**Overhead three-axis gantry with gripper**

**Who needs it**
- Technical colleges that teach automation, and small workshops that load one machine or test fixture.
- They now lift parts by hand. They need a machine that picks up a part, carries it in straight lines and sets it down.
- Volume: 50 a year.

**Work**
- Parts up to 5 kg, 25 to 35 mm wide, held by two flat sides.
- Working travel of at least 550 x 550 mm level and 180 mm in height.
- The grip must reach 400 mm below the frame's top face.
- 1 m/s level and 0.3 m/s in height, each reached within 0.3 s.
- Return to a taught point within 0.2 mm level and 0.1 mm in height.

**Fit**
- Stands on the user's frame: two cross members, 80 mm wide and 1,110 mm long, 1,050 mm apart between centres.
- Each member takes M8 screws in two pairs: 80 mm within a pair, 1,000 mm between the pairs' centres.
- Within 1,600 mm along the travel that crosses the members, 2,000 mm across it, and 1,100 mm above the frame.
- At most 125 kg.

**Supply and safety**
- 230 V with 1.9 kW of motors in all; air at 6 bar.
- Controls stand in a separate cabinet, joined by one connector.
- If power or air fails, the load stays up and the part stays held.
- A run-on into an end stop at full speed does no damage.
- The user supplies the guard fence.

**Surroundings and upkeep**
- Dry workshop with light dust, no coolant.
- Wear in guides and drives is taken up with hand tools, without taking an axis apart.

**Maker**
- A general machine shop. It does not weld, and moulds do not pay at this volume.

## Design

**What the part and the frame ask for**

A 5 kg part needs a gripper, a lifting axis and a carriage, which I estimate at 17 kg together. The cross beam therefore carries about 22 kg, or 216 N. With the beam and its end carriages, about 60 kg moves along the frame. I ramp the level axes at 4 m/s² and the lift at 1.2 m/s², so each reaches full speed in 0.25 s. A quick stop uses 8 m/s².

**Two rails instead of one arm**

A single rail with an overhanging arm would leave one side open. Reaching only 750 mm out, it would put 216 N x 0.75 m = 162 N m on one carriage. The guide rods are 42 mm apart, so each of two rollers would take 162 / 0.042 / 2 = 1.9 kN sideways. The frame already offers mounting points 1,000 mm apart, so I use two X modules with a beam between them. The beam lies on its side, 112 mm deep. Its section gives about 4.5 x 10⁶ mm⁴, and 216 N at mid-span bends it by 216 x 1,000³ / (48 x 70,000 x 4.5 x 10⁶) = 0.014 mm.

The X beams are 1,200 mm long because they must rest on both cross members. Three aluminium beams weigh about 34 kg. The same section in steel would weigh 98 kg and break the mass limit.

**Belts for the level axes**

A ball screw of 10 mm lead would have to turn at 6,000 rpm for 1 m/s, and a 16 mm screw of this length whirls at roughly 1,400 rpm. A 32 mm wide AT10 belt has no such limit. A pulley of 27 teeth moves it 270 mm a turn, so 1 m/s needs 222 rpm, or 2,220 rpm at the motor through a 10:1 gearbox.

The 750 W motor gives 2.4 N m. At the belt that is 2.4 x 10 x 0.95 x 2π / 0.27 = 530 N. X needs 60 x 4 = 240 N, plus rolling drag and the rotor's inertia. The pulley then sees 23 N m, against 28 for the gearbox. At the 4.5 N m limit it sees 43, against a peak of 50. Y needs only 22 x 4 = 88 N. It gets the same drive, so one set of spares serves both.

**One motor for two rails**

Two X motors would need no cross shaft. But a second drive outside the far rail makes the machine about 2,020 mm wide, and a third 750 W motor exceeds the power limit. One motor therefore turns both pulleys, the far one through a 45 x 3 mm aluminium tube. At full rated torque, half of it twists the 818 mm tube by 0.002 rad, which is 0.09 mm at the far belt. A solid 20 mm steel shaft would give 0.32 mm.

**Guides held by the beam itself**

Profiled rails need a flat milled seat along the whole beam. Instead, each beam is extruded with two open grooves. Hardened 10 mm rods are laid in and the lips rolled down over them. The year's 181 m of profile justify the die.

Each carriage runs on four grooved rollers. Two sit on eccentric bolts that move them 0.75 mm either way. A spanner reaches the bolt heads under the skirt, and set screws lock them. In a quick stop I estimate 30 N m of roll on the Y carriage: 30 / 0.042 / 2 = 360 N on each roller. The washers over the rollers are ground to 2 ± 0.01 mm, so that all four grooves lie in one plane. Oiled felts clean the rods.

**Reaching 400 mm down**

A fixed vertical rail would always hang among the fixtures. I fix the guide block to the Y carriage and let the shafts, screw, motor and gripper rise together.

The shafts leave 510 mm between the end plates, though the stroke from stop to stop is only 225 mm. The length is for depth: the grip works down to about 463 mm below the frame's top face. Shafts 125 mm shorter would still give the stroke between its buffers, but reach only 338 mm. A post on the lower plate ends the upward travel where the cable chain ends.

A 16 x 10 ball screw needs 1,800 rpm for 0.3 m/s. The 400 W motor pushes 700 N, and lifting 14 kg needs 14 x (9.8 + 1.2) = 154 N. The same 14 kg turns the screw with 137 x 0.01 / 2π = 0.22 N m, and the motor's brake holds 1.3. A belt here would drop the load if it broke.

**Holding the part**

A bought pneumatic gripper moves each jaw 10 mm, so the rubber pads close from 41 to 21 mm. Of 330 N a jaw, I expect 205 N at the pads on these long fingers. With a friction of 0.5 on two pads they hold 205 N. With all axes accelerating, 5 kg pulls with 5 x 12.4 = 62 N. A quick stop of both level axes during a lift ramp raises this to 5 x 15.8 = 79 N. A pressure-holding valve keeps the grip when the air is vented.

**Lines across three moving axes**

One energy chain serves each axis. Air hoses and sensor cable reach the gripper through a hollow guide shaft, out of the fixtures' way. All lines end at one heavy-duty connector of size 24 B under the X trough. Earth wires bond both troughs and the upright.

**Running past the end**

A limit switch cuts the torque 17.5 mm before the stop, and a hydraulic absorber takes the last 16 mm. At 1 m/s I estimate 18 J on each X absorber and 16 J on Y, against 25 J allowed. With the Y carriage at one end of its travel, 350 mm off centre, the nearer X absorber takes about 0.35 x 22 x 1² / 2 = 4 J more. The Y drive sits outside the near rail and adds about 2 J there, which makes 24 J. Polyurethane buffers end the slower lift.

**What is made and what is bought**

Beams, carriages, pulley housings and bridge brackets start as 6063 extrusions, since each keeps one section along its length. The lift's end plates and block, the adapters and the pulley covers are milled from 6061. Pulley shafts and roller bolts are turned steel. Most chain supports are cut or punched sheet, bent and screwed on, so nothing is welded. Motors, gearboxes, bearings, belts, chains and gripper are bought.

**Building and keeping it**

Rods and slot nuts go into the beams first, then carriages, pulley housings and belts. The near X module is bolted down, the far one is joined and aligned to it, and the X drive is added. The Y module follows and is squared before the cross shaft's couplings are tightened; then it gets its own drive. Lift, gripper, energy chains and lines come last.

Belt tension is set by two screws at each end of a carriage, reached through its wiper. Changing a belt takes longer: its anchor screws lie under the bridge bracket or the Z adapter, which must come off.

**Check against the brief**

- Part: 5 kg met by calculation, grip to be tested; width met, 21 to 41 mm.
- Travel: met, 650 x 665 x 200 mm working, against 550 x 550 x 180. Depth: met, about 463 mm, against 400.
- Speed and ramps: met by calculation, 0.25 s against 0.3.
- Return to a point: to be tested. The gearbox's 8 arcmin alone is 0.10 mm at the belt.
- Frame: met, the M8 nuts sit 80 mm apart in each pair, with 1,000 mm between the beams and 1,050 mm along them. Size: met, about 1,435 x 1,780 mm with the motor cables, and about 990 mm high, within 1,600 x 2,000 x 1,100.
- Mass: not shown yet. I estimate 100 to 115 kg against 125, too close for a guess. The pieces' masses must be added up from the model; to be weighed.
- Supply: met, 750 + 750 + 400 = 1,900 W at 230 V, just the 1.9 kW allowed, and a gripper for 6 bar. One connector: met.
- Power or air failure: brake met by calculation; gripper valve to be tested.
- Run-on: met on Y by estimate. X, with only 1 J to spare at the worst place, and the lift's buffers are to be tested. Before release the mass moving along X must be weighed and its energy worked out again; above 25 J, X needs larger absorbers.
- Dust: to be tested. The rods have felts, but the ball screw is bare. Its nut must get wipers, which the model doesn't have.
- Taking up wear: met on the level axes, by eccentrics and belt screws. Missed on the lift: its ball bushings and ball nut have no adjustment and must be replaced when worn. Before release, the guide block must get ball bushings and a ball nut whose play can be taken up from outside with hand tools. Adjustable bushings need a slit block that screws draw together. But the block's side walls hold its mounting screws and grease nipples, and the wall in front of the bushings is only 7 mm thick. The place of the slits, their screws and a ball nut with adjustable play have still to be worked out, and the model has none of them.

The weakest spot is the lowered lift. At the bottom of the working stroke 356 mm of shaft is free, and the pads hang 240 mm below that. During an X ramp a 5 kg part pulls there with 5 x 4 = 20 N, which bends the two hollow shafts (5,970 mm⁴ each) by about 0.5 mm at the pads. The gripper's own mass adds to this. The controller must therefore pause after each level move, so that the tool settles before it places a part; the cycle in the model has no pause yet. How long the pause must be is to be tested.

design.py (build123d, millimetres) builds the pieces and their assembly, and ends with product, the parts list, where each made piece names the folder of its shop programs. Part 1 of 4:

FILE: design.py
"""Three-axis handling gantry: twin X belt modules, a Y belt module, a ball-screw Z table and a parallel gripper."""
import itertools
import math
from collections import defaultdict, namedtuple
from contextlib import contextmanager
from functools import cache

from build123d import *


# Holes: where they open, the way their face looks, and their kind: drill, clear, tap, ream, bore or recess.
Holes = namedtuple("Holes", "kind spots out d depth through sink", defaults=(False, 0))
# A bent strip: its centre line in YZ, its thickness (also the inside radius) and its reach along X.
Strip = namedtuple("Strip", "line t x0 x1")
# An energy chain: link pitch, outside sizes, links in the half turn, in the fixed and in the moving run, and its trough's sheet.
Chain = namedtuple("Chain", "pitch w h bend fixed moving sheet")
EAST, WEST, FAR, NEAR, UP, DOWN = (1, 0, 0), (-1, 0, 0), (0, 1, 0), (0, -1, 0), (0, 0, 1), (0, 0, -1)
PITCH, FINE = {3: 0.5, 4: 0.7, 5: 0.8, 6: 1, 8: 1.25, 10: 1.5, 14: 1.5, 30: 1.5}, (14, 30)
TAP_DRILL = {3: 2.5, 4: 3.3, 5: 4.2, 6: 5, 8: 6.8, 14: 12.5, 30: 28.5}
CLEARANCE = {4: 4.5, 5: 5.5, 6: 6.6, 8: 9}
COUNTERBORE = {4: 8, 5: 10, 6: 11, 8: 15}
CAP_HEAD = {4: (7, 3), 5: (8.5, 4), 6: (10, 5), 8: (13, 6)}  # ISO 4762: head and key
BUTTON_HEAD = {4: (7.6, 2.5), 6: (10.5, 4)}  # ISO 7380
LEAD_IN, PILOT_PLAY, DOWEL, DOWEL_SLIP = 0.5, 0.05, 6, 6.03  # ISO 2338 dowels: pressed into one piece, a slip fit in the other


def pm(v, about=0):
    return about - v, about + v


def grid(*axes):
    return list(itertools.product(*(a if isinstance(a, (tuple, list)) else (a,) for a in axes)))


def square(circle, z):
    """Four holes on a bolt circle, toward the corners of a square flange."""
    return grid(pm(circle / 2 * math.cos(math.pi / 4)), pm(circle / 2 * math.sin(math.pi / 4)), z)


def cross(circle, z):
    return grid(pm(circle / 2), 0, z) + grid(0, pm(circle / 2), z)


# ---------------------------------------------------------------- layout; heights count from the underside of the X beams
X_BEAM, Y_BEAM, SPAN = 1200, 1220, 1000
X_AT, Y_AT = 892.5, 645  # where the carriages stand
Y_BACK, Y_NEAR, Y_HEIGHT = 899, -182.5, 194  # the Y module's back, drive end and centre line
# From stop to stop, round working strokes of 650, 665 and 200; the X and Z chains reach no further
X_RANGE, Y_RANGE, Z_RANGE, JAW_STROKE = (-370, 315), (-495, 205), (-125, 100), 10

# ---------------------------------------------------------------- beam
BEAM_W, BEAM_H, HEAD_W, HEAD_H, BEAM_R = 112, 70, 46, 94, 1.5
ROD_D, ROD_Y, ROD_Z, ROD_SHORT = 10, 21, 86, 1
OPEN_LIP = [(0, 5), (2.3, 5.1), (2.3, 6.1), (2, 6.5)]  # from the rod's axis: a flared mouth and a bead, as extruded
END_CONE = 2  # the length of the ground lead-in on rods and guide shafts
SLOT_W, SLOT_LIP, SLOT_ROOM, SLOT_DEPTH = 8.2, 4, 20, 12  # slot 8
SIDE_SLOTS, FOOT_SLOT = (25, 50), 40
MOUNTS = (190, 540, 890, 1240)  # M8 nuts under each X beam: the outer ones for the frame's cross members, the inner ones for posts, as the Z table passes between them
CORE_D, CORE_Y = 10.4, 31
BELT_WAY = [(-22.5, 4), (22.5, 4), (22.5, 30), (-22.5, 30)]
SIDE_VOID = (25.5, 41), (33, 42)
BEAM_VOID = [(22.5, 33), (22.5, 57), (38, 62), (38, 66), (19, 66), (19, 75), (12.5, 81), (12.5, 90)]  # one half
PIN_D, PIN_L, PIN_STUD, PIN_NOTCH, PIN_WAIST = 10, 30, 10, 14, 6
PIN_DRAW = 0.5  # the set screw's cone bears on the groove's far flank, so far off its floor, and draws the housing home
SOCKET_AF, SOCKET_DEPTH = 5, 5
PIN_PROFILE = [(2.3, -PIN_STUD), (3, 0.7 - PIN_STUD), (3, -2), (2.3, -2), (2.3, 0), (PIN_D / 2, 0),
               (PIN_D / 2, PIN_NOTCH - 3.75), (PIN_WAIST / 2, PIN_NOTCH - 1.75), (PIN_WAIST / 2, PIN_NOTCH + 0.25),
               (PIN_D / 2, PIN_NOTCH + 2.25), (PIN_D / 2, PIN_L - 1), (PIN_D / 2 - 1, PIN_L)]


def beam_holes(length):
    floor = BEAM_W / 2 - SLOT_DEPTH
    return [Holes("tap", grid((PIN_NOTCH, length - PIN_NOTCH), s * floor, SIDE_SLOTS), (0, s, 0), 6, floor - CORE_Y, True) for s in (-1, 1)]


# ---------------------------------------------------------------- belt and pulleys: AT10, 32 wide
BELT_W, BELT_PITCH, BELT_BACK, TOOTH_H, TOOTH_TIP, FLANK = 32, 10, 2, 2.5, 5, 25
TEETH, PULLEY_D, PULLEY_W, GROOVE_W, GROOVE_H, AXLE_Z = 27, 84.1, 34, 4.9, 2.6, 61  # zero-backlash gaps
FEED = TEETH * BELT_PITCH
BELT_ROOT = AXLE_Z + PULLEY_D / 2
RIM_D, RIM_SEAT, RIM_T, HUB_D, HUB_NOSE, HUB_L = 91, 72, 1.5, 48, 33.4, 67.6
BEARING_6205, BEARING_6000, BEARING_3201 = (25, 33.6, 52, 15), (10, 15.1, 26, 8), (12, 19, 32, 15.9)  # bore, inner ring, outside, width
SHAFT_D, SHAFT_END, JOURNAL_D, JOURNAL_END = 25.01, 49, 20, 88  # 25 k6 for the 6205 bearings
HUB_BORE, HUB_PLAY, SHOULDER, UNDERCUT = 30, 0.02, 34, (24.4, 2)  # the pulley slides onto the shaft's middle, whose shoulders stop the bearings
HUB_KEY, JOURNAL_KEY, JOURNAL_KEY_AT = (8, 7, 32, 11), (6, 6, 20, 6.5), 74  # DIN 6885: width, height, length, floor from the axis
HUB_KEYWAY, HUB_SCREW = 18.3, Holes("tap", [(-HUB_D / 2, 0, 26)], WEST, 6, 10, True)  # the set screw locates the pulley
PULLEY_HALF = [(RIM_SEAT / 2, PULLEY_W / 2), (RIM_SEAT / 2, PULLEY_W / 2 + 2.5), (RIM_SEAT / 2 - LEAD_IN, PULLEY_W / 2 + 3),
               (HUB_D / 2, PULLEY_W / 2 + 3), (HUB_D / 2, HUB_L / 2 - 2), (HUB_NOSE / 2, HUB_L / 2 - 2), (HUB_NOSE / 2, HUB_L / 2)]
PLAIN_END = [((HUB_BORE - HUB_PLAY) / 2, SHOULDER - LEAD_IN), ((HUB_BORE - HUB_PLAY) / 2 - LEAD_IN, SHOULDER), (UNDERCUT[0] / 2, SHOULDER),
             (UNDERCUT[0] / 2, SHOULDER + UNDERCUT[1]), (SHAFT_D / 2, SHOULDER + UNDERCUT[1]), (SHAFT_D / 2, SHAFT_END - 1), (SHAFT_D / 2 - 1, SHAFT_END)]
DRIVEN_END = PLAIN_END + [(JOURNAL_D / 2, SHAFT_END), (JOURNAL_D / 2, JOURNAL_END - 1), (JOURNAL_D / 2 - 1, JOURNAL_END)]

# ---------------------------------------------------------------- pulley housing: its axis is z, the beam lies toward +x
BOX, BOX_W, BOX_BORE, BOX_EDGE, CORNER = 115, 88, 97, 4, 50
WINDOW_W, WINDOW_H, WINDOW_AT, WINDOW_DEPTH = 44, 11, 40, 42
COVER_T, SPIGOT, NOTCH_R, NOTCH_DEPTH, CAP_D, RELIEF_D = 12, 10, 6.5, 7, 35, 45
CAP_GRIP = 0.3  # DIN 3760: the rubber jackets of seals and caps are so much over their bore
DRIVE_PILOT, DRIVE_BOLTS = 68, 40
END_FLOAT = 0.3  # the 6205's outer ring slides in its cover and stays so far off the floor
SEAT_DEPTH = BEARING_6205[3] + END_FLOAT
RING_D, RING_W, RING_DEPTH = 77, 12, 15  # the pocket round the bearing's boss
Y_AXLE = (Y_BACK - AXLE_Z, Y_NEAR + BOX / 2)
TIE_HOLES = Holes("tap", grid(BOX / 2, [z - AXLE_Z for z in SIDE_SLOTS], pm(CORE_Y)), EAST, 6, 13)
HOUSING_HOLES = [Holes("bore", [(0, 0, BOX_W / 2)], UP, BOX_BORE, BOX_W, True), TIE_HOLES,
                 *(Holes("tap", grid(pm(CORNER), pm(CORNER), s * BOX_W / 2), (0, 0, s), 6, 13) for s in (1, -1))]
COVER_SCREWS = Holes("clear", grid(pm(CORNER), pm(CORNER), COVER_T - NOTCH_DEPTH), UP, 6, COVER_T - NOTCH_DEPTH, True)
COVER_HOLES = [Holes("bore", [(0, 0, -SPIGOT)], DOWN, BEARING_6205[2], SEAT_DEPTH), Holes("recess", [(0, 0, SEAT_DEPTH - SPIGOT)], DOWN, RELIEF_D, 1 - END_FLOAT),
               Holes("bore", [(0, 0, COVER_T)], UP, CAP_D, 6, True), COVER_SCREWS]
DRIVE_COVER_HOLES = [Holes("bore", [(0, 0, COVER_T)], UP, DRIVE_PILOT, 3), Holes("tap", grid(pm(DRIVE_BOLTS), pm(DRIVE_BOLTS), COVER_T), UP, 6, COVER_T, True)]

# ---------------------------------------------------------------- carriage
CAR_L, CAR_W, CAR_LOW, CAR_TOP, CAR_R = 170, 130, 72, 125, 2
SKIRT_Y, DECK_Z, TUNNEL_Y, TUNNEL_Z = 60.5, 95, 26.5, 117
SPOT_FACE, SPANNER_WAY = (22, 1), (25, 80)  # the rollers' milled seats; the skirt is open from this x and up to this z beside the eccentrics
DECK_CAP = (25.3, 1.8, 8)  # it closes a nut's recess: across, thick, and its hole
ROLLER_X, ROLLER_D, ROLLER_W, ROLLER_BORE, ROLLER_RING, ROLLER_REACH = 50, 35, 16, 12, 20, 20.65  # LFR5201-10
ROLLER_Y, ECCENTRIC, NUT_Z, BOLT_D, BOLT_L, BOLT_THREAD = ROD_Y + ROLLER_REACH, 0.75, 115, 10, 45, 12
BOLT_AF, BOLT_HEAD = 16, 4
BOLT_SEAT = [(ROLLER_BORE / 2 - 0.01, 0), (ROLLER_BORE / 2 - 0.01, ROLLER_W - 0.5)]
BOLT_SHANK = [(BOLT_D / 2 - 0.015, ROLLER_W - 0.5), (BOLT_D / 2 - 0.015, BOLT_L - 1), (BOLT_D / 2 - 1, BOLT_L)]
DECK_X, DECK_Y = (-28, 28, 73), 45
ANCHOR_L, ANCHOR_H, ANCHOR_Y, TENSION_Y, TENSION_Z = 36, 11, 18, 8, 111
CLAMP_X, CLAMP_L, CLAMP_W, CLAMP_TOP, PLATE_LOW, PLATE_GAP, PLATE_GAPS = 50, 58, 52, 116.5, 95, 5.2, 7
PLATE_FLANK = 30  # the belt's flanks are 25
CLAMP_SPLIT, CLAMP_ROOF = BELT_ROOT - GROOVE_H, BELT_ROOT + BELT_BACK - 0.1
BELT_GAP = 3 * BELT_PITCH  # between the belt's ends, under the anchor
WIPER_T, SCRAPER_T, WIPER_GAP, WIPER_SCREW, NIPPLE_Y = 14, 1.5, 1, (35, 110), 46
FELT_T, FELT_H, FELT_Y, FELT_R = 8, 14, (24, 54), 3.5
DOG_L, DOG_T, DOG_Z, DOG_NOSE, DOG_SCREW = 40, 8, (31, 118), (57, 58), (12, 109)
DOG_KEY, DOG_TARGET, FIN, FIN_TOP = 2, 3, 10, 52  # the dog lies in a groove of the carriage, and its fin strikes the absorbers
STOP_L, STOP_T, STOP_Z, BUFFER_D, BUFFER_L = 40, 24, (14, 51), 15, 15
ABSORBER_D, ABSORBER_L, ABSORBER_ROD, ABSORBER_STROKE, ABSORBER_OUT, ABSORBER_Z = 14, 76, 5, 16, 18, 39
SWITCH_L, SWITCH_NUT, OVERRUN, HOME = 40, -13, 17.5, 110  # the dog trips a limit switch just before its absorber and covers it from there on
SLOT_COVERS = 500, 50
ANCHOR_SCREWS = Holes("clear", grid(0, pm(ANCHOR_Y), CAR_TOP), UP, 6, CAR_TOP - TUNNEL_Z, True, 3.5)
ECCENTRIC_LOCKS = Holes("tap", grid(pm(ROLLER_X), CAR_W / 2, 103), FAR, 6, 19.5, True)
CAR_HOLES = [Holes("recess", grid(pm(ROLLER_X), pm(ROLLER_Y), CAR_TOP), UP, 25, CAR_TOP - NUT_Z),
             Holes("recess", grid(pm(ROLLER_X), pm(ROLLER_Y), DECK_Z), DOWN, *SPOT_FACE),
             Holes("ream", grid(pm(ROLLER_X), pm(ROLLER_Y), NUT_Z), UP, BOLT_D, NUT_Z - DECK_Z, True),
             Holes("tap", grid(DECK_X, pm(DECK_Y), CAR_TOP), UP, 8, 16), Holes("ream", grid(0, pm(DECK_Y), CAR_TOP), UP, DOWEL, 8), ANCHOR_SCREWS,
             *(Holes("tap", grid(s * CAR_L / 2, pm(WIPER_SCREW[0]), WIPER_SCREW[1]), (s, 0, 0), 4, 9) for s in (1, -1)),
             Holes("tap", grid(pm(DOG_SCREW[0]), CAR_W / 2 - DOG_KEY, DOG_SCREW[1]), FAR, 6, 12), ECCENTRIC_LOCKS]
ANCHOR_HOLES = [Holes("tap", grid(0, pm(ANCHOR_Y), TUNNEL_Z), UP, 6, ANCHOR_H, True), Holes("tap", grid(ANCHOR_L / 2, pm(TENSION_Y), TENSION_Z), EAST, 5, ANCHOR_L, True)]
CLAMP_SCREWS = Holes("clear", grid(pm(15), pm(21), CLAMP_TOP), UP, 4, CLAMP_TOP - CLAMP_SPLIT, True, 5)
TENSION_SCREWS = Holes("clear", grid(CLAMP_L / 2, pm(TENSION_Y), TENSION_Z), EAST, 5, CLAMP_L, True)
PLATE_HOLES = [Holes("tap", [(x, y, CLAMP_SPLIT) for x, y, _ in CLAMP_SCREWS.spots], UP, 4, CLAMP_SPLIT - PLATE_LOW, True)]
WIPER_SCREWS = Holes("clear", grid(WIPER_T, pm(WIPER_SCREW[0]), WIPER_SCREW[1]), EAST, 4, WIPER_T, True, 6)
WIPER_HOLES = [WIPER_SCREWS, Holes("tap", grid(WIPER_T, pm(NIPPLE_Y), ROD_Z), EAST, 3, WIPER_T - FELT_T, True)]
DOG_SCREWS = Holes("clear", grid(pm(DOG_SCREW[0]), CAR_W / 2 + DOG_T, DOG_SCREW[1]), FAR, 6, DOG_T + DOG_KEY, True)
STOP_SCREWS = Holes("clear", grid(pm(11), BEAM_W / 2 + STOP_T, SIDE_SLOTS[0]), FAR, 8, STOP_T, True)
ABSORBER_THREAD = Holes("tap", [(STOP_L / 2, (BEAM_W + STOP_T) / 2, ABSORBER_Z)], EAST, ABSORBER_D, STOP_L, True)

# ---------------------------------------------------------------- X and Y drives: z runs out from the drive cover
Motor = namedtuple("Motor", "flange flange_t body length pilot circle screw shaft shaft_l socket")
BIG_MOTOR, Z_MOTOR = Motor(80, 12, 74, 192, 70, 90, 6, 19, 35, 114), Motor(60, 10, 55, 200, 50, 70, 5, 14, 30, 160)
SOCKET_Y, SOCKET_PAD, PLUG_BLOCK, PLUG_OUT, PLUG_L = 14, 4, 26, 22, 98
BELL_L, BELL_D, BELL_BORE, BELL_FOOT, BELL_FOOT_D, FLANGE_D, FLANGE_T, COLLAR = 100, 72, 60, 96, 128, 102, 10, (84, 14)
GEAR_D, GEAR_L, GEAR_SHAFT, GEAR_CIRCLE, RATIO = 70, 80, 46, 56, 10
ADAPTER_T, ADAPTER_BORE, ADAPTER_SEAT, COUPLING_AT = 33, 42, 3, 4
HUB_CLAMP, ACCESS_D = (13.5, 17), 8  # the gearbox's clamp screw, off the axis and up the adapter, and the hole for its key
DRIVE_COUPLING, LINE_COUPLING, Z_COUPLING = (55, 78, 20, 20, 30, 30), (60, 54, 20, 45, 28.5, 24), (34, 50, 10, 14, 19, 21)  # outside, length, bores, their depths
TUBE_D, TUBE_WALL = 45, 3
TUBE_AT = BEAM_W / 2 + COUPLING_AT + LINE_COUPLING[1] - LINE_COUPLING[5] + 1
BELL_PROFILE = [((DRIVE_PILOT - PILOT_PLAY) / 2 - LEAD_IN, -2.5), ((DRIVE_PILOT - PILOT_PLAY) / 2, -2), ((DRIVE_PILOT - PILOT_PLAY) / 2, 0), (BELL_FOOT_D / 2, 0),
                (BELL_FOOT_D / 2, FLANGE_T), (COLLAR[0] / 2, FLANGE_T), (COLLAR[0] / 2, COLLAR[1]), (BELL_D / 2, COLLAR[1]),
                (BELL_D / 2, BELL_L - FLANGE_T), (FLANGE_D / 2, BELL_L - FLANGE_T), (FLANGE_D / 2, BELL_L)]
BELL_SCREWS = Holes("clear", grid(pm(DRIVE_BOLTS), pm(DRIVE_BOLTS), FLANGE_T), UP, 6, FLANGE_T, True)
BELL_HOLES = [BELL_SCREWS, Holes("tap", square(BIG_MOTOR.circle, BELL_L), UP, 6, FLANGE_T, True), Holes("recess", [(0, -BELL_D / 2, 74)], NEAR, 14, 8, True)]
GEAR_SCREWS = Holes("clear", square(BIG_MOTOR.circle, FLANGE_T), UP, 6, FLANGE_T, True)
ADAPTER_SCREWS = Holes("clear", cross(GEAR_CIRCLE, ADAPTER_T - 4), UP, 5, ADAPTER_T - 4 - ADAPTER_SEAT, True, 14)
ADAPTER_HOLES = [Holes("bore", [(0, 0, ADAPTER_T)], UP, BIG_MOTOR.pilot, 4), Holes("recess", [(0, 0, ADAPTER_T - 4)], UP, ADAPTER_BORE, ADAPTER_T - 4 - ADAPTER_SEAT, True),
                 Holes("bore", [(0, 0, 0)], DOWN, GEAR_D, ADAPTER_SEAT), ADAPTER_SCREWS, Holes("tap", square(BIG_MOTOR.circle, ADAPTER_T), UP, 6, 15),
                 Holes("drill", [(HUB_CLAMP[0], BIG_MOTOR.flange / 2, HUB_CLAMP[1])], FAR, ACCESS_D, 29, True)]

# ---------------------------------------------------------------- bridge bracket, about the middle of an X carriage's top
BRACKET_W, BRACKET_T, BRACKET_X, BRACKET_H = 120, 12, (-20, 85), 121
BRACKET_FOOT, BRACKET_FACE = Y_HEIGHT - BEAM_W / 2 - CAR_TOP, Y_BACK - X_AT
BRACKET_SCREWS = Holes("clear", grid(DECK_X[1:], pm(DECK_Y), BRACKET_FOOT), UP, 8, BRACKET_FOOT, True)
BRIDGE_SCREWS = Holes("clear", grid(BRACKET_FACE + BRACKET_T, pm(25), pm(FOOT_SLOT, Y_HEIGHT - CAR_TOP)), EAST, 6, BRACKET_T, True)
BRACKET_HOLES = [BRACKET_SCREWS, BRIDGE_SCREWS, Holes("ream", grid(0, pm(DECK_Y), 0), DOWN, DOWEL_SLIP, BRACKET_FOOT, True)]

# ---------------------------------------------------------------- Z table, about the ball screw
BLOCK, BLOCK_T, BLOCK_BOLTS, Z_ADAPTER_T, Z_ADAPTER_W = 130, 46, 58, 16, 150
Z_AXIS = Y_BACK - CAR_TOP - Z_ADAPTER_T - BLOCK_T / 2
GUIDE_D, GUIDE_WALL, GUIDE_Y, END_T, CLAMP_Y, SLIT = 20, 3, 36, 25, 56, 2  # the shafts are hollow for the gripper's lines
TOP_AT, LOW_AT = 205, -330  # undersides of the end plates, from the block's middle
GUIDE_SEAT, GUIDE_WAY = 23, 16  # the shafts stop on a shoulder in each end plate
GUIDE_L = TOP_AT - LOW_AT - END_T + 2 * GUIDE_SEAT
BUSH_D, BUSH_L, NUT_D, SCREW_D, SCREW_LEAD, CLIP_AT, CLIP_GROOVE = 32, 45, 28, 16, 10, 61.5, 1.3
CLIP_D, CLIP_SPOTS = 33.7, grid(0, pm(GUIDE_Y), (CLIP_AT, -CLIP_AT - CLIP_GROOVE))  # DIN 472
NUT_AT, NUT_RING, NUT_RING_T, SCREW_WAY = 11.5, 30, 8, 18  # a threaded ring clamps the ball nut on the floor of its bore
NUT_RING_PROFILE = [(NUT_RING / 2 - 1, 0), (NUT_RING / 2, 1), (NUT_RING / 2, NUT_RING_T)]
SPANNER_HOLES = Holes("drill", grid(pm(11.5), 0, NUT_RING_T), UP, 3, NUT_RING_T, True)
SPACER_D, SPACER_BORE, SPACER_L = 31.8, 25, 2 * (CLIP_AT - BUSH_L) - 0.2
GREASE_WAIST, GREASE_HOLE = (29, 8), 3  # grease runs round each spacer and through it to both bushings
SPACER_PORT = Holes("drill", [(0, GREASE_WAIST[0] / 2, SPACER_L / 2)], FAR, GREASE_HOLE, 3, True)
GREASE_PORTS = [Holes("tap", [(-BLOCK_T / 2, 0, NUT_AT + BUSH_L / 2)], WEST, 6, 10, True),  # for the ball nut
                *(Holes("tap", [(0, s * BLOCK / 2, 0)], (0, s, 0), 6, 14, True) for s in (-1, 1))]
POST_D, POST_AT, END_BOLTS, TOOL_DOWEL = 14, (15, 15), (16, 26), 17
POST_L = -BLOCK / 2 - LOW_AT - END_T - Z_RANGE[1] - BUFFER_L
FIXED_SEAT, LOOSE_SEAT = 18, 11
LOOSE_FLOAT = 2  # the 6000's outer ring slides in the lower plate and stays so far off the floor
LOOSE_AT = LOW_AT + END_T - LOOSE_SEAT + LOOSE_FLOAT
BLOCK_SCREWS = Holes("clear", grid(-BLOCK_T / 2, pm(BLOCK_BOLTS), pm(BLOCK_BOLTS)), WEST, 6, BLOCK_T, True, 7)
NUT_KEY = Holes("tap", [(BLOCK_T / 2, 0, NUT_AT + BUSH_L / 2)], EAST, 6, 10, True)
BLOCK_HOLES = [Holes("bore", grid(0, pm(GUIDE_Y), BLOCK / 2), UP, BUSH_D, BLOCK, True), Holes("bore", [(0, 0, BLOCK / 2)], UP, NUT_D, BLOCK / 2 - NUT_AT),
               Holes("tap", [(0, 0, BLOCK / 2)], UP, NUT_RING, NUT_RING_T + 3), Holes("drill", [(0, 0, -BLOCK / 2)], DOWN, SCREW_WAY, BLOCK / 2 + NUT_AT, True),
               BLOCK_SCREWS, Holes("ream", grid(BLOCK_T / 2, pm(BLOCK_BOLTS), 0), EAST, DOWEL_SLIP, 9), NUT_KEY, *GREASE_PORTS]
Z_ADAPTER_SCREWS = Holes("clear", grid(0, pm(DECK_X[1]), pm(DECK_Y)), WEST, 8, Z_ADAPTER_T, True, 9)
FOOT_Y, FOOT_CLEAR = 44, 0.5  # the adapter's top edge holds the upright's foot so far off the carriage's extruded side
FOOT_AT = CAR_W / 2 + FOOT_CLEAR
Z_ADAPTER_HOLES = [Z_ADAPTER_SCREWS, Holes("tap", grid(0, pm(BLOCK_BOLTS), pm(BLOCK_BOLTS)), WEST, 6, Z_ADAPTER_T, True),
                   Holes("ream", grid(0, 0, pm(DECK_Y)), WEST, DOWEL_SLIP, Z_ADAPTER_T, True), Holes("ream", grid(0, pm(BLOCK_BOLTS), 0), WEST, DOWEL, Z_ADAPTER_T, True),
                   Holes("tap", grid(Z_ADAPTER_T / 2, pm(FOOT_Y), FOOT_AT), UP, 6, 14)]
LOW_SCREWS = Holes("clear", grid(-BLOCK_T / 2, pm(CLAMP_Y), END_T / 2), WEST, 6, BLOCK_T / 2)
TOP_SCREWS = LOW_SCREWS._replace(sink=7)
END_HOLES = [Holes("drill", grid(0, pm(GUIDE_Y), END_T), UP, GUIDE_WAY, END_T, True),
             Holes("tap", grid(BLOCK_T / 2, pm(CLAMP_Y), END_T / 2), EAST, 6, (BLOCK_T - SLIT) / 2, True)]
TOP_HOLES = [Holes("bore", [(0, 0, END_T)], UP, BEARING_3201[2], FIXED_SEAT), Holes("recess", [(0, 0, END_T - FIXED_SEAT)], UP, 26, END_T - FIXED_SEAT, True),
             Holes("tap", grid(*map(pm, END_BOLTS), END_T), UP, 5, 11), Holes("tap", [(*POST_AT, 0)], DOWN, 4, 10),
             Holes("bore", grid(0, pm(GUIDE_Y), 0), DOWN, GUIDE_D, GUIDE_SEAT), TOP_SCREWS]
POST_SCREW = Holes("clear", [(*POST_AT, 0)], DOWN, 6, END_T, True, 17)
POST_HOLES = [Holes("tap", [(0, 0, POST_L)], UP, 4, 10), Holes("tap", [(0, 0, 0)], DOWN, POST_SCREW.d, 10)]
LOW_HOLES = [Holes("bore", [(0, 0, END_T)], UP, BEARING_6000[2], LOOSE_SEAT), Holes("recess", [(0, 0, END_T - LOOSE_SEAT)], UP, 20, END_T - LOOSE_SEAT, True),
             Holes("tap", grid(*map(pm, END_BOLTS), 0), DOWN, 5, 12), Holes("ream", grid(pm(TOOL_DOWEL), 0, 0), DOWN, DOWEL, 8), POST_SCREW,
             Holes("bore", grid(0, pm(GUIDE_Y), END_T), UP, GUIDE_D, GUIDE_SEAT), LOW_SCREWS]
Z_BELL_L, Z_BELL_D, Z_BELL_ROUND, Z_BELL_FLANGE, Z_BELL_FOOT = 86, 50, 82, (62, 66), 16
NIP = 0.2  # the housing's foot stays so far off the top plate, so that its screws clamp the fixed bearing's outer ring
Z_BELL_PILOT = FIXED_SEAT - BEARING_3201[3] + NIP
Z_BELL_PROFILE = [((BEARING_3201[2] - PILOT_PLAY) / 2 - LEAD_IN, -Z_BELL_PILOT), ((BEARING_3201[2] - PILOT_PLAY) / 2, LEAD_IN - Z_BELL_PILOT), ((BEARING_3201[2] - PILOT_PLAY) / 2, 0),
                  (Z_BELL_ROUND / 2, 0), (Z_BELL_ROUND / 2, Z_BELL_FOOT), (Z_BELL_D / 2, Z_BELL_FOOT), (Z_BELL_D / 2, Z_BELL_L - FLANGE_T),
                  (Z_BELL_ROUND / 2, Z_BELL_L - FLANGE_T), (Z_BELL_ROUND / 2, Z_BELL_L)]
Z_BELL_BORE = [(Z_MOTOR.pilot / 2 + LEAD_IN, Z_BELL_L), (Z_MOTOR.pilot / 2, Z_BELL_L - LEAD_IN), (Z_MOTOR.pilot / 2, Z_BELL_L - 4), (20, Z_BELL_L - 4), (20, 20), (12.5, 20), (12.5, -Z_BELL_PILOT)]
Z_BELL_SCREWS = Holes("clear", grid(*map(pm, END_BOLTS), Z_BELL_FOOT), UP, 5, Z_BELL_FOOT, True)
Z_BELL_HOLES = [Z_BELL_SCREWS, Holes("drill", grid(*map(pm, END_BOLTS), Z_BELL_L), UP, 6, FLANGE_T, True),
                Holes("tap", square(Z_MOTOR.circle, Z_BELL_L), UP, 5, FLANGE_T, True), Holes("recess", [(0, -Z_BELL_D / 2, 34)], NEAR, 14, 8, True)]
Z_COUPLING_AT = 26

# ---------------------------------------------------------------- gripper
TOOL_T, TOOL_L, TOOL_NOTCH, GRIP_BOLTS = 12, 100, 16, (17, 41)  # the lines leave the guide shaft through the notch
GRIP_BODY, GRIP_GUIDE = (46, 96, 67), (58, 100, 35)
GRIP_H = GRIP_BODY[2] + GRIP_GUIDE[2]
FINGER_Y, FINGER_T, FINGER_W, FINGER_STEP, FINGER_L, TIP_W = 22, 10, 58, 76, 121, 30
TANG_W, TANG_L, TANG_KEY = 15.8, 54, 2  # each finger is keyed on its jaw's tang by a groove
PAD_W, PAD_L, PAD_T, PAD_R, PAD_SINK, PAD_RIM = 26, 40, 3, 4.5, 1.5, 2
PAD_AT = ((TIP_W - FINGER_W) / 2, PAD_RIM + PAD_L / 2 - FINGER_L)
TOOL_SCREWS = Holes("clear", grid(*map(pm, END_BOLTS), -TOOL_T), DOWN, 5, TOOL_T, True, 6)
TOOL_HOLES = [TOOL_SCREWS, Holes("tap", grid(*map(pm, GRIP_BOLTS), -TOOL_T), DOWN, 5, TOOL_T, True),
              Holes("ream", grid(pm(TOOL_DOWEL), 0, -TOOL_T), DOWN, DOWEL_SLIP, TOOL_T, True)]
GRIP_SCREWS = Holes("clear", grid(*map(pm, GRIP_BOLTS), -GRIP_H), DOWN, 5, GRIP_H, True, GRIP_H - 10)
FINGER_SCREWS = Holes("clear", grid(0, FINGER_T / 2, (-14, -44)), FAR, 5, FINGER_T, True)
SENSOR_SCREWS = Holes("clear", grid(GRIP_GUIDE[0] / 2 + 10, (-42, -12), 20 - GRIP_H), EAST, 4, 10, True)
SENSOR_THREADS = [(GRIP_GUIDE[0] / 2, y, z) for _, y, z in SENSOR_SCREWS.spots]
SENSOR_SOCKET, SENSOR_PLUG_L = (GRIP_GUIDE[0] / 2 + 5.5, -6, SENSOR_THREADS[0][2]), 28  # M8 connector
# Two probes reach through the guide's wall; a cam on the near jaw stands before one when open and the other when shut
JAW_FLANK, CAM_Y, CAM_W, PROBE_D, PROBE_GAP = 10.95, 31, 5, 4, 0.5
PROBES = grid(0, (-CAM_Y, JAW_STROKE - CAM_Y), SENSOR_SOCKET[2])
VALVE = (-50, -GRIP_BODY[0] / 2), (31, 47), (-100, -2)
AIR_PORTS, ELBOW_OUT, ELBOW_L = grid((5.5, -5.5), GRIP_BODY[1] / 2, -55), 10, 16
SPARE_PORTS = [((-GRIP_GUIDE[0] / 2, -12, -73), WEST), ((-GRIP_BODY[0] / 2, 16, -61), WEST),
               ((VALVE[0][0] + 8, sum(VALVE[1]) / 2, VALVE[2][1]), UP), ((VALVE[0][0] + 7, VALVE[1][0], -42), NEAR)]

# ---------------------------------------------------------------- chains, troughs and their brackets
TROUGH_W, TROUGH_H, TROUGH_T, UPRIGHT_T, BRACE_T, BRACE_W = 84, 12, 1.5, 3, 4, 100
X_CHAIN = Chain(39, 73, 36, 6, 17.5, 4.5, TROUGH_T)  # with a spare link, which leaves 20 of slack at the front stop
Y_CHAIN, Z_CHAIN = Chain(39, 73, 36, 6, 20, 4, TROUGH_T), Chain(28, 54, 35, 6, 15, 2, UPRIGHT_T)
LINK_WALL, LINK_LID, LINK_PIN, FIXED_END, MOVING_END, Z_END, CLOSING_PIVOT = 6, 2, 10, 60, 30, 40, 3
COMB_Z, COMB_TOOTH = (-6.4, -4.4), 4  # the lines are tied to a comb in each end bracket
RIB_PITCH, RIB_L, RIB_W, RIB_H = 55, {TROUGH_T: 56, UPRIGHT_T: 48}, 6, 2.5  # the upright's ribs keep further from its bends
X_TROUGH, Y_TROUGH, UPRIGHT = (118, -145, 0), (972, -60, 248), (906.5, Y_AT, Y_HEIGHT + BLOCK / 2 + 10)  # where each begins
X_TROUGH_L, Y_TROUGH_L, UPRIGHT_L, UPRIGHT_H, DUCT_L = 1210, 1240, 720, 19, 364
X_BRACES, Y_BRACES, X_BRACE_BOLT = (200, 600, 1000), (288, 635, 1180), -22
TROUGH_BOLT, END_BOLT, Z_END_BOLT = 25, (14, 20), (28, 12)
FLAG_Y, FLAG_H, FLAG_L = -30, 44, 104  # the Y chain's driver, from the upright's back
DUCT_BACK, DUCT_AT, TAB_W, TAB_T, TAB_DROP = 79.5, -26, 11.6, 4, 16  # from the Y drive's axis and cover
PLUG_WAY, BOX_EAR = (218, 56), (29, 38)  # from here up the duct is open so wide behind the motor's plugs; the junction box's ears
BOX_SOCKETS = grid((DUCT_L + 9, DUCT_L + 23), 33, (17, 29))
EDGING_L, EDGING_T, EDGING_GRIP, EDGING_AT = 72, 1, 6, 175  # strips cover the duct's lower end and its far flange where the lines cross them
STRAP_AT, STRAP_Y, STRAP_W, STRAP_T = (30, 165), 21, 3.6, 1.2  # cable ties hold the lines in the duct


def bend_width(chain):
    return chain.pitch / math.sin(math.pi / 2 / chain.bend)


def ride(chain):
    """Height of the pivots over a trough's underside."""
    return chain.sheet + RIB_H + chain.h / 2 + 0.1


def channel(length, high=TROUGH_H, t=TROUGH_T):
    y = (TROUGH_W - t) / 2
    return Strip([(-y, high), (-y, t / 2), (y, t / 2), (y, high)], t, 0, length)


def floor_holes(xs, y, m=4, t=TROUGH_T):
    return Holes("clear", grid(xs, y, t), UP, m, t, True)


X_PIVOT = Y_AXLE[0] - BOX / 2 - MOVING_END + (X_CHAIN.fixed - X_CHAIN.moving) * X_CHAIN.pitch - X_TROUGH[0]  # first pivots, along their troughs
Y_PIVOT = Y_AT + FLAG_Y + MOVING_END - (Y_CHAIN.fixed - Y_CHAIN.moving) * Y_CHAIN.pitch - Y_TROUGH[1]
Z_PIVOT = 179
X_RIBS, Y_RIBS, Z_RIBS = ([first + RIB_PITCH * k for k in range(count)] for first, count in ((55, 20), (110, 21), (210, 10)))
X_WINDOW, Z_WINDOW, WINDOW_R = (X_PIVOT + 48, 28, 64), (80, 36, 50), 4  # place, length, width, and their corners
# The base connector, a heavy-duty housing of size 24 B, hangs on a plate under the X trough, beside the X switches' box
HOOD_AT, HOOD_PLATE, HOOD, HOOD_LUG, GLAND_Z, GLAND_D, GLAND_L = (857, 41, 0), (150, 60, 10), (120, 57, 58), 8, -41, 40, 36
HOOD_SCREWS = Holes("clear", grid(pm(66), pm(22.5), -HOOD_PLATE[2] - HOOD_LUG), DOWN, 5, HOOD_LUG, True)
HOOD_BOLTS = pm(55), (-24, -10)
HOOD_PLATE_HOLES = [Holes("tap", grid(*HOOD_BOLTS, 0), UP, 4, HOOD_PLATE[2], True), Holes("tap", [(x, y, 0) for x, y, _ in HOOD_SCREWS.spots], UP, 5, HOOD_PLATE[2], True)]
SENSOR_BOX_AT, SENSOR_BOX, SENSOR_BOX_BOLT = (1103, 0, 0), (70, 24, 18), 30
SENSOR_BOX_SOCKETS = grid((-16, 0, 16), SENSOR_BOX[1] / 2, -11)
X_STUD, Y_STUD = (1125, -24), (10, 28)  # earth studs
# The upright stands on its foot with its whole width; to lean along Y it must lift at both screws, which takes 75 N m.
GUSSET, GUSSET_W, GUSSET_T, GUSSET_BOLTS = 52, 42, 5, (20, 40)
MOTOR_AT = BELL_L + GEAR_L - ADAPTER_SEAT + ADAPTER_T
TAB_Y, TAB_LEVELS = square(BIG_MOTOR.circle, 0)[-1][0], (BELL_L + FLANGE_T, MOTOR_AT + BIG_MOTOR.flange_t)
TAB_REACH = DUCT_BACK - TROUGH_T - TAB_Y
X_TROUGH_HOLES = [floor_holes([x + X_BRACE_BOLT for x in X_BRACES], pm(TROUGH_BOLT)), floor_holes(X_PIVOT + END_BOLT[0], pm(END_BOLT[1])),
                  floor_holes(*([at + v for v in bolts] for at, bolts in zip(HOOD_AT, HOOD_BOLTS))), floor_holes(pm(SENSOR_BOX_BOLT, SENSOR_BOX_AT[0]), 0), floor_holes(*X_STUD)]
Y_TROUGH_HOLES = [floor_holes(Y_BRACES, pm(TROUGH_BOLT)), floor_holes(Y_PIVOT - END_BOLT[0], pm(END_BOLT[1])), floor_holes(Y_STUD[0], pm(Y_STUD[1]))]
UPRIGHT_HOLES = [floor_holes(GUSSET_BOLTS, 0, 6, UPRIGHT_T), floor_holes(Z_PIVOT - Z_END_BOLT[0], pm(Z_END_BOLT[1]), 4, UPRIGHT_T)]
DUCT_HOLES = [floor_holes([z - TAB_DROP - DUCT_AT for z in TAB_LEVELS], pm(TAB_Y)), floor_holes(DUCT_L - 15, pm(sum(BOX_EAR) / 2)), floor_holes(STRAP_AT, pm(STRAP_Y))]
CHAIN_HOLES = [Holes("tap", [(x, BOX / 2, ride(X_CHAIN) + bend_width(X_CHAIN) + 8 - Y_HEIGHT)], FAR, 4, 10, through)
               for x, through in zip(pm(END_BOLT[1], X_TROUGH[1] - Y_AXLE[1]), (False, True))]
X_BRACE_Y = (-TROUGH_BOLT - 8, -X_TROUGH[1] - FOOT_SLOT + 15)
X_BRACE_HOLES = [Holes("clear", grid(pm(30), -X_TROUGH[1] - FOOT_SLOT, -BRACE_T), DOWN, 6, BRACE_T, True), Holes("tap", grid(X_BRACE_BOLT, pm(TROUGH_BOLT), 0), UP, 4, BRACE_T, True)]
Y_BRACE_Y = Y_TROUGH[0] - Y_BACK
Y_BRACE = Strip([(-TROUGH_W / 2, -BRACE_T / 2), (Y_BRACE_Y - BRACE_T / 2, -BRACE_T / 2), (Y_BRACE_Y - BRACE_T / 2, -108)], BRACE_T, *pm(BRACE_W / 2))
Y_BRACE_HOLES = [Holes("clear", grid(0, Y_BRACE_Y - BRACE_T, pm(FOOT_SLOT, Y_HEIGHT - Y_TROUGH[2])), NEAR, 6, BRACE_T, True),
                 Holes("tap", grid(0, pm(TROUGH_BOLT), 0), UP, 4, BRACE_T, True)]
FLAG = Strip([(26, -BRACE_T / 2), (FLAG_Y - BRACE_T / 2, -BRACE_T / 2), (FLAG_Y - BRACE_T / 2, -FLAG_L)], BRACE_T, *pm(FLAG_H / 2))
FLAG_RISE = Y_TROUGH[2] + ride(Y_CHAIN) + bend_width(Y_CHAIN) + 8 - UPRIGHT[2] - Z_PIVOT + Z_END_BOLT[0]
FLAG_HOLES = [Holes("tap", grid(0, pm(Z_END_BOLT[1]), 0), UP, 4, BRACE_T, True), Holes("tap", grid(FLAG_RISE, FLAG_Y - BRACE_T, pm(END_BOLT[1], UPRIGHT[0] - Y_TROUGH[0])), NEAR, 4, BRACE_T, True)]
TAB = Strip([(-TAB_W / 2, TAB_T / 2), (TAB_REACH - TAB_T / 2, TAB_T / 2), (TAB_REACH - TAB_T / 2, -TAB_DROP - 7)], TAB_T, *pm(TAB_W / 2))
TAB_HOLES = [Holes("clear", [(0, 0, TAB_T)], UP, 6, TAB_T, True), Holes("tap", [(0, TAB_REACH, -TAB_DROP)], FAR, 4, TAB_T, True)]
# The mast carries the Z chain's moving end behind the motor: x is up from the top plate, -z is to the rear
MAST_Y, MAST_W, MAST_T, MAST_OUT, MAST_NECK, MAST_KNEE = 30, 22, 12, 26, 12, 300
Z_END_AT = UPRIGHT[2] + Z_PIVOT + (Z_CHAIN.fixed - Z_CHAIN.moving) * Z_CHAIN.pitch - Y_HEIGHT - TOP_AT
Z_END_OUT, MAST_BOLTS = UPRIGHT[0] - ride(Z_CHAIN) - bend_width(Z_CHAIN) - Z_AXIS, (20, 32)
MAST_L, MAST_SPOTS = Z_END_AT - 13, (pm(6.5, END_T / 2), pm(6, MAST_Y + MAST_W / 2))
MAST_SCREWS = Holes("clear", grid(*MAST_SPOTS, -MAST_OUT - MAST_T), DOWN, 5, MAST_T, True)
SPACER_HOLES = Holes("clear", grid(*MAST_SPOTS, -MAST_OUT), DOWN, 5, MAST_OUT, True)
NECK_SCREWS = Holes("clear", grid([Z_END_AT - b for b in MAST_BOLTS], MAST_Y + MAST_NECK, -MAST_OUT - MAST_T / 2), FAR, 4, MAST_NECK, True)
TOP_HOLES.append(Holes("tap", [(BLOCK_T / 2, y, x) for x, y, _ in MAST_SCREWS.spots], EAST, 5, 8.5))
FOOT_L, FOOT_W, FOOT_T = UPRIGHT[0] - Z_AXIS - BLOCK_T / 2, 104, UPRIGHT[2] - Y_HEIGHT - FOOT_AT
FOOT_SCREWS = Holes("clear", grid(Z_ADAPTER_T / 2, pm(FOOT_Y), FOOT_T), UP, 6, FOOT_T, True, 6)
FOOT_HOLES = [FOOT_SCREWS, Holes("tap", grid([FOOT_L - UPRIGHT_T - b for b in GUSSET_BOLTS], 0, FOOT_T), UP, 6, FOOT_T, True)]
GUSSET_HOLES = [Holes("clear", grid([-b for b in GUSSET_BOLTS], 0, GUSSET_T), UP, 6, GUSSET_T, True), Holes("clear", grid(-GUSSET_T, 0, GUSSET_BOLTS), WEST, 6, GUSSET_T, True)]
BACK_W, BACK_T, EARTH_AT, LUG_T, LUG_L, LUG_AXIS = 70, 10, (20, -27), 1, 18, 3.2  # the plate behind the upright's web, with the saddle's earth screw
TOOTHED_WASHER = 8, 0.8, 4.3  # DIN 6798 A, as squeezed
EARTH_SCREW = Holes("tap", [(*EARTH_AT, -BACK_T)], DOWN, 4, BACK_T, True)
BACK_HOLES = [EARTH_SCREW, Holes("tap", grid(GUSSET_BOLTS, 0, -BACK_T), DOWN, 6, BACK_T, True)]

# ---------------------------------------------------------------- cables and hoses
POWER_D, Z_POWER_D, ENCODER_D, TRUNK_D, AIR_D, SENSOR_D, EARTH_D, LEAD_D, CABLE_R, LEAD_R = 8.5, 7, 7, 5, 4, 4, 4, 3, 28, 12
# Each line's diameter and its lanes: across the X chain and behind the Y drive, then across the Y and the Z chain.
BRIDGE_LINES = [(POWER_D, -25.5, -SOCKET_Y), (TRUNK_D, -17.5, -5.5), (ENCODER_D, -10.5, SOCKET_Y)]
Z_MOTOR_LINES = [(Z_POWER_D, 21.5, 49.5, -20, -SOCKET_Y), (ENCODER_D, -2.5, 24, 20, SOCKET_Y)]
GRIPPER_LINES = [(AIR_D, 14.5, 42.5, -8, -5), (AIR_D, 9.5, 37, 0, 0), (SENSOR_D, 4.5, 31.5, 8, 5)]
EARTH_LANES = 28, 57, -28
SHAFT_LANES, SHAFT_SWAY, HOSE_R = [(2.1, -0.5), (-2.1, -0.5), (0, 3.1)], 2.2, 12.5  # the gripper's lines in the far guide shaft, and their swing at its foot
GROMMET_D, GROMMET_L, GROMMET_BORE = GUIDE_D - 2 * GUIDE_WALL + 0.4, 8, 11
X_LOOP = 44, -33  # the X motor's cables turn back so far beside and below their plugs
SLOT_LANES = [(7.8, -10.2), (-7.8, -6.4), (0, -2.6)]  # switch leads: across their slot, and their depth at its end
# Holes in the base connector's glands: diameter, across and up. The chain's lines go by their lanes.
CHAIN_GLAND = {-25.5: (POWER_D, -11, -3.5), -17.5: (TRUNK_D, -9.5, 6), -10.5: (ENCODER_D, -3.5, -11), -2.5: (ENCODER_D, -2, 1.5), 4.5: (SENSOR_D, 2.5, 12),
               9.5: (AIR_D, 4.5, -12.5), 14.5: (AIR_D, 6.5, 6), 21.5: (Z_POWER_D, 9.5, -4.5), 28: (EARTH_D, 13, 3.5), "trough": (EARTH_D, -5, 12.5)}
MOTOR_GLAND = [(POWER_D, -7, 6), (ENCODER_D, -7, -6), (TRUNK_D, 7, 0)]
BASE = TOOL_T + GRIP_H + 2 + FINGER_L - LOW_AT - Y_HEIGHT  # the X beams lie so high over the fingertips

# ================================================================ features
CUT, ABOVE, BELOW = Mode.SUBTRACT, (Align.CENTER, Align.CENTER, Align.MIN), (Align.CENTER, Align.CENTER, Align.MAX)


def block(xs, ys, zs, mode=Mode.ADD):
    with Locations(tuple(sum(v) / 2 for v in (xs, ys, zs))):
        Box(*(abs(v[1] - v[0]) for v in (xs, ys, zs)), mode=mode)


def boss(d, a, b, mode=Mode.ADD, at=((0, 0, 0),), along=UP):
    """A cylinder from a to b along an axis through each point."""
    with Locations(*(Plane(p, z_dir=along).offset(a) for p in at)):
        Cylinder(d / 2, b - a, align=ABOVE, mode=mode)


def window(us, vs, mode=Mode.ADD, r=0):
    with Locations((sum(us) / 2, sum(vs) / 2)):
        sizes = abs(us[1] - us[0]), abs(vs[1] - vs[0])
        RectangleRounded(*sizes, r, mode=mode) if r else Rectangle(*sizes, mode=mode)


def outline(points, mode=Mode.ADD):
    turning = sum(a[0] * b[1] - a[1] * b[0] for a, b in zip(points, points[1:] + points[:1]))
    Polygon(*points[::1 if turning > 0 else -1], align=None, mode=mode)


def turned(profile, bore=None):
    """Revolves a list of (radius, z) about z; without a bore it is closed on the axis."""
    with BuildSketch(Plane.XZ) as half:
        outline([*profile, *(bore or [(0, profile[-1][1]), (0, profile[0][1])])])
    revolve(half.sketch, Axis.Z)


def both_ends(lower, upper):
    return [(r, -z) for r, z in reversed(lower)] + upper


def chamfered_bore(d, low, high):
    return [(d / 2 + LEAD_IN, high), (d / 2, high - LEAD_IN), (d / 2, low + LEAD_IN), (d / 2 + LEAD_IN, low)]


def hexagon(af, z, depth, mode=CUT):
    with BuildSketch(Plane.XY.offset(z)) as flats:
        RegularPolygon(af / 2, 6, major_radius=False)
    extrude(flats.sketch, -depth, mode=mode)


def key_socket(z):
    """A broached hexagon socket, with chip room under it."""
    boss(SOCKET_AF + 0.1, z - SOCKET_DEPTH - 2, z, CUT)
    hexagon(SOCKET_AF, z, SOCKET_DEPTH)


def drill(*sets):
    for h in sets:
        with Locations(*(Plane(p, z_dir=h.out) for p in h.spots)):
            Cylinder((CLEARANCE[h.d] if h.kind == "clear" else h.d) / 2, h.depth, align=BELOW, mode=CUT)
            if h.sink:
                Cylinder(COUNTERBORE[h.d] / 2, h.sink, align=BELOW, mode=CUT)
            if h.kind == "tap" and not h.through:
                Cylinder(TAP_DRILL[h.d] / 2, h.depth + 3 * PITCH[h.d], align=BELOW, mode=CUT)
            if h.kind == "ream" and not h.through:
                Cylinder(h.d / 2 - 0.1, h.depth + 1, align=BELOW, mode=CUT)
            if h.kind in ("ream", "bore"):
                Cone(h.d / 2, h.d / 2 + LEAD_IN, LEAD_IN, align=BELOW, mode=CUT)


def far_side(holes):
    return holes._replace(spots=[tuple(Vector(p) - Vector(holes.out) * holes.depth) for p in holes.spots], out=tuple(-v for v in holes.out))


def bent(strip):
    with BuildSketch(Plane.YZ.offset(strip.x0)) as section:
        with BuildLine():
            FilletPolyline(*strip.line, radius=1.5 * strip.t)
        trace(line_width=strip.t)
    extrude(section.sketch, strip.x1 - strip.x0, dir=EAST)


def keyseat(key, z, mode=CUT):
    w, h, length, floor = key
    with BuildSketch(Plane.YZ.offset(floor)) as seat:
        with Locations((0, z)):
            SlotOverall(length, w, rotation=90)
    extrude(seat.sketch, h, mode=mode)


def flange(size, corners, z0, z1):
    with BuildSketch(Plane.XY.offset(z0)) as face:
        Rectangle(size, size)
        Circle(corners / 2, mode=Mode.INTERSECT)
    extrude(face.sketch, z1 - z0)

# ================================================================ made pieces: belt modules
@cache
def beam_section(rolled=True):
    with BuildSketch() as section:
        window(pm(BEAM_W / 2), (0, BEAM_H))
        window(pm(HEAD_W / 2), (BEAM_H, HEAD_H))
        outline(BELT_WAY, CUT)
        outline(BEAM_VOID + [(-y, z) for y, z in reversed(BEAM_VOID)], CUT)
        for s in (-1, 1):
            window([s * y for y in SIDE_VOID[0]], SIDE_VOID[1], CUT)
        fillet(section.vertices(), BEAM_R)
        with Locations(*(Location((s * BEAM_W / 2, z), s * 90) for s, z in grid(pm(1), SIDE_SLOTS)), *grid(pm(FOOT_SLOT), 0)):
            window(pm(SLOT_W / 2), (0, SLOT_LIP), CUT)
            window(pm(SLOT_ROOM / 2), (SLOT_LIP, SLOT_DEPTH), CUT, BEAM_R)
        with Locations(*grid(pm(CORE_Y), SIDE_SLOTS)):
            Circle(CORE_D / 2, mode=CUT)
        with Locations(*grid(pm(ROD_Y), ROD_Z)):
            Circle(ROD_D / 2, mode=CUT)
        if not rolled:  # as extruded, the grooves are open; their lips are rolled down once the rods lie in them
            with Locations(Location((ROD_Y, ROD_Z)), Location((-ROD_Y, ROD_Z), 180)):
                for points, mode in ((OPEN_LIP[2:], Mode.ADD), (OPEN_LIP[:2], CUT)):
                    outline(points + [(u, -v) for u, v in reversed(points)], mode)
    return section.sketch


def beam(length, rolled=True):
    with BuildPart() as p:
        extrude(Plane.YZ * beam_section(rolled), length, dir=EAST)
        drill(*beam_holes(length))
    return p.part


def make_x_beam():
    return beam(X_BEAM)


def make_y_beam():
    return beam(Y_BEAM)


def sleeve(d, length, bore=0):
    with BuildPart() as p:
        with BuildSketch():
            Circle(d / 2)
            if bore:
                Circle(bore / 2, mode=CUT)
        extrude(amount=length)
    return p.part


def rod_profile(d, length):
    return [(d / 2 - LEAD_IN, 0), (d / 2, END_CONE), (d / 2, length - END_CONE), (d / 2 - LEAD_IN, length)]


def rod(d, length, bore=0):
    with BuildPart() as p:
        turned(rod_profile(d, length), chamfered_bore(bore, 0, length) if bore else None)
    return p.part


def make_x_rod():
    return rod(ROD_D, X_BEAM - ROD_SHORT)


def make_y_rod():
    return rod(ROD_D, Y_BEAM - ROD_SHORT)


def make_tie_pin():
    with BuildPart() as p:
        turned(PIN_PROFILE)
        key_socket(PIN_L)
    return p.part


def housing_section():
    with BuildSketch() as section:
        Rectangle(BOX, BOX)
        chamfer(section.vertices(), BOX_EDGE)
    return section.sketch


def make_pulley_housing():
    with BuildPart() as p:
        extrude(housing_section(), BOX_W / 2, both=True)
        with BuildSketch(Plane.YZ.offset(BOX / 2)):
            with Locations(*grid(pm(WINDOW_AT), 0)):
                SlotOverall(WINDOW_W, WINDOW_H, rotation=90)
        extrude(amount=-WINDOW_DEPTH, mode=CUT)
        drill(*HOUSING_HOLES)
    return p.part


def make_y_drive_housing():
    with BuildPart() as p:
        add(make_pulley_housing())
        drill(*CHAIN_HOLES)
    return p.part


def make_side_cover():
    with BuildPart() as p:
        extrude(housing_section(), COVER_T)
        r = (BOX_BORE - PILOT_PLAY) / 2
        turned([(r - LEAD_IN, -SPIGOT), (r, LEAD_IN - SPIGOT), (r, 0)])
        with BuildSketch(Plane.XY.offset(COVER_T)):
            with PolarLocations(0, 4):
                window((CORNER - NOTCH_R, BOX), (CORNER - NOTCH_R, BOX), r=NOTCH_R)
        extrude(amount=-NOTCH_DEPTH, mode=CUT)
        with BuildSketch(Plane.XY.offset(-SPIGOT)):
            Circle((RING_D + RING_W) / 2)
            Circle((RING_D - RING_W) / 2, mode=CUT)
        extrude(amount=RING_DEPTH, mode=CUT)
        drill(*COVER_HOLES)
    return p.part


def make_drive_cover():
    with BuildPart() as p:
        add(make_side_cover())
        drill(*DRIVE_COVER_HOLES)
    return p.part


def pulley_section():
    root, mouth = PULLEY_D / 2 - GROOVE_H, GROOVE_W / 2 + GROOVE_H * math.tan(math.radians(FLANK))
    with BuildSketch() as section:
        Circle(PULLEY_D / 2)
        with PolarLocations(0, TEETH, start_angle=180):
            outline([(root, -GROOVE_W / 2), (PULLEY_D / 2, -mouth), (PULLEY_D / 2, mouth), (root, GROOVE_W / 2)], CUT)
    return section.sketch


def make_pulley():
    half = [(PULLEY_D, PULLEY_W / 2), *PULLEY_HALF]
    with BuildPart() as p:
        turned(both_ends(half, half), chamfered_bore(HUB_BORE, *pm(HUB_L / 2)))
        extrude(pulley_section(), HUB_L, both=True, mode=Mode.INTERSECT)
        block((0, HUB_KEYWAY), pm(HUB_KEY[0] / 2), pm(HUB_L / 2), CUT)
        drill(HUB_SCREW)
    return p.part


def pulley_shaft(lower, upper):
    with BuildPart() as p:
        turned(both_ends(lower, upper))
        keyseat(HUB_KEY, 0)
        for s, end in ((-1, lower), (1, upper)):
            if end is DRIVEN_END:
                keyseat(JOURNAL_KEY, s * JOURNAL_KEY_AT)
    return p.part


def make_idler_shaft():
    return pulley_shaft(PLAIN_END, PLAIN_END)


def make_drive_shaft():
    return pulley_shaft(PLAIN_END, DRIVEN_END)


def make_through_shaft():
    return pulley_shaft(DRIVEN_END, DRIVEN_END)


def carriage_section(stock=0):
    half = [(CAR_W / 2, CAR_TOP), (CAR_W / 2, CAR_LOW), (SKIRT_Y, CAR_LOW), (SKIRT_Y, DECK_Z), (TUNNEL_Y, DECK_Z), (TUNNEL_Y, TUNNEL_Z)]
    with BuildSketch() as section:
        outline(half + [(-y, z) for y, z in reversed(half)])
        fillet(section.vertices().filter_by_position(Axis.Y, 0, TUNNEL_Z + 1), 0.5)
        fillet(section.vertices().group_by(Axis.Y)[-1], CAR_R)
        if stock:
            window(pm(CAR_W / 2 - CAR_R), (CAR_TOP, CAR_TOP + stock))
    return section.sketch


def make_carriage():
    with BuildPart() as p:
        extrude(Plane.YZ * carriage_section(), CAR_L / 2, both=True)
        block(pm((DOG_L + PILOT_PLAY) / 2), (CAR_W / 2 - DOG_KEY, CAR_W), (CAR_LOW, CAR_TOP), CUT)
        for s in (-1, 1):
            block((s * SPANNER_WAY[0], s * CAR_L), (0, CAR_W), (0, SPANNER_WAY[1]), CUT)
        drill(*CAR_HOLES)
    return p.part


def roller_bolt(offset):
    with BuildPart() as p:
        hexagon(BOLT_AF, 0, BOLT_HEAD, Mode.ADD)
        boss(2 * BOLT_SEAT[1][0], 0, BOLT_SEAT[1][1], at=[(offset, 0, 0)])
        turned(BOLT_SHANK)
    return p.part


def make_roller_bolt():
    return roller_bolt(0)


def make_eccentric_bolt():
    """Its nut is drawn to 15 N m once. On the built gantry a spanner turns it by its head, under the skirt, and a set screw locks it."""
    return roller_bolt(ECCENTRIC)


def make_belt_anchor():
    with BuildPart() as p:
        block(pm(ANCHOR_L / 2), pm(CLAMP_W / 2 - 1), (TUNNEL_Z - ANCHOR_H, TUNNEL_Z))
        drill(*ANCHOR_HOLES)
    return p.part


def make_clamp_body():
    with BuildPart() as p:
        block(pm(CLAMP_L / 2), pm(CLAMP_W / 2), (CLAMP_SPLIT, CLAMP_TOP))
        block(pm(CLAMP_L / 2), pm(BELT_W / 2 + 0.25), (CLAMP_SPLIT, CLAMP_ROOF), CUT)
        drill(CLAMP_SCREWS, TENSION_SCREWS)
    return p.part


def plate_gaps():
    return [BELT_PITCH * (k - (PLATE_GAPS - 1) / 2) for k in range(PLATE_GAPS)]


def make_toothed_plate():
    with BuildPart() as p:
        block(pm(CLAMP_L / 2), pm(CLAMP_W / 2), (PLATE_LOW, CLAMP_SPLIT))
        foot = (BELT_PITCH - PLATE_GAP) / 2
        land = foot - GROOVE_H * math.tan(math.radians(PLATE_FLANK))
        with BuildSketch(Plane.XZ):
            with Locations(*[(x + BELT_PITCH / 2, CLAMP_SPLIT) for x in plate_gaps()[:-1]]):
                outline([(-foot, 0), (foot, 0), (land, GROOVE_H), (-land, GROOVE_H)])
        extrude(amount=BELT_W / 2, both=True)
        drill(*PLATE_HOLES)
    return p.part


def wiper_section():
    rods, belt, keys = ROD_Y + ROD_D / 2 + WIPER_GAP, BELT_W / 2 + 2, TENSION_Y + 5.5
    with BuildSketch(Plane.YZ) as section:
        window(pm(CAR_W / 2), (CAR_LOW, CAR_TOP), r=CAR_R)
        for y, z in ((rods, HEAD_H + WIPER_GAP), (belt, BELT_ROOT + 4), (keys, TENSION_Z + 5.5)):
            window(pm(y), (0, z), CUT, FELT_R)
    return section.sketch


def make_scraper_plate():
    """It shuts the felts into the cap"""
    with BuildPart() as p:
        extrude(Plane.YZ.to_local_coords(wiper_section()), SCRAPER_T, dir=UP)
        boss(CLEARANCE[WIPER_SCREWS.d], 0, SCRAPER_T, CUT, [(y, z, 0) for _, y, z in WIPER_SCREWS.spots])
    return p.part


def make_wiper_cap():
    with BuildPart() as p:
        extrude(wiper_section(), WIPER_T, dir=EAST)
        with BuildSketch(Plane.YZ):
            window(pm(FELT_Y[1]), pm(FELT_H / 2, ROD_Z), r=FELT_R)
        extrude(amount=FELT_T, mode=CUT)
        drill(*WIPER_HOLES)
    return p.part


def make_felt():
    with BuildPart() as p:
        with BuildSketch() as pad:
            window(FELT_Y, pm(FELT_H / 2))
            fillet(pad.vertices().group_by(Axis.X)[-1], FELT_R)
            with Locations((ROD_Y - 0.5, 0)):
                Circle(ROD_D / 2, mode=CUT)
        extrude(amount=FELT_T / 2, both=True)
    return p.part
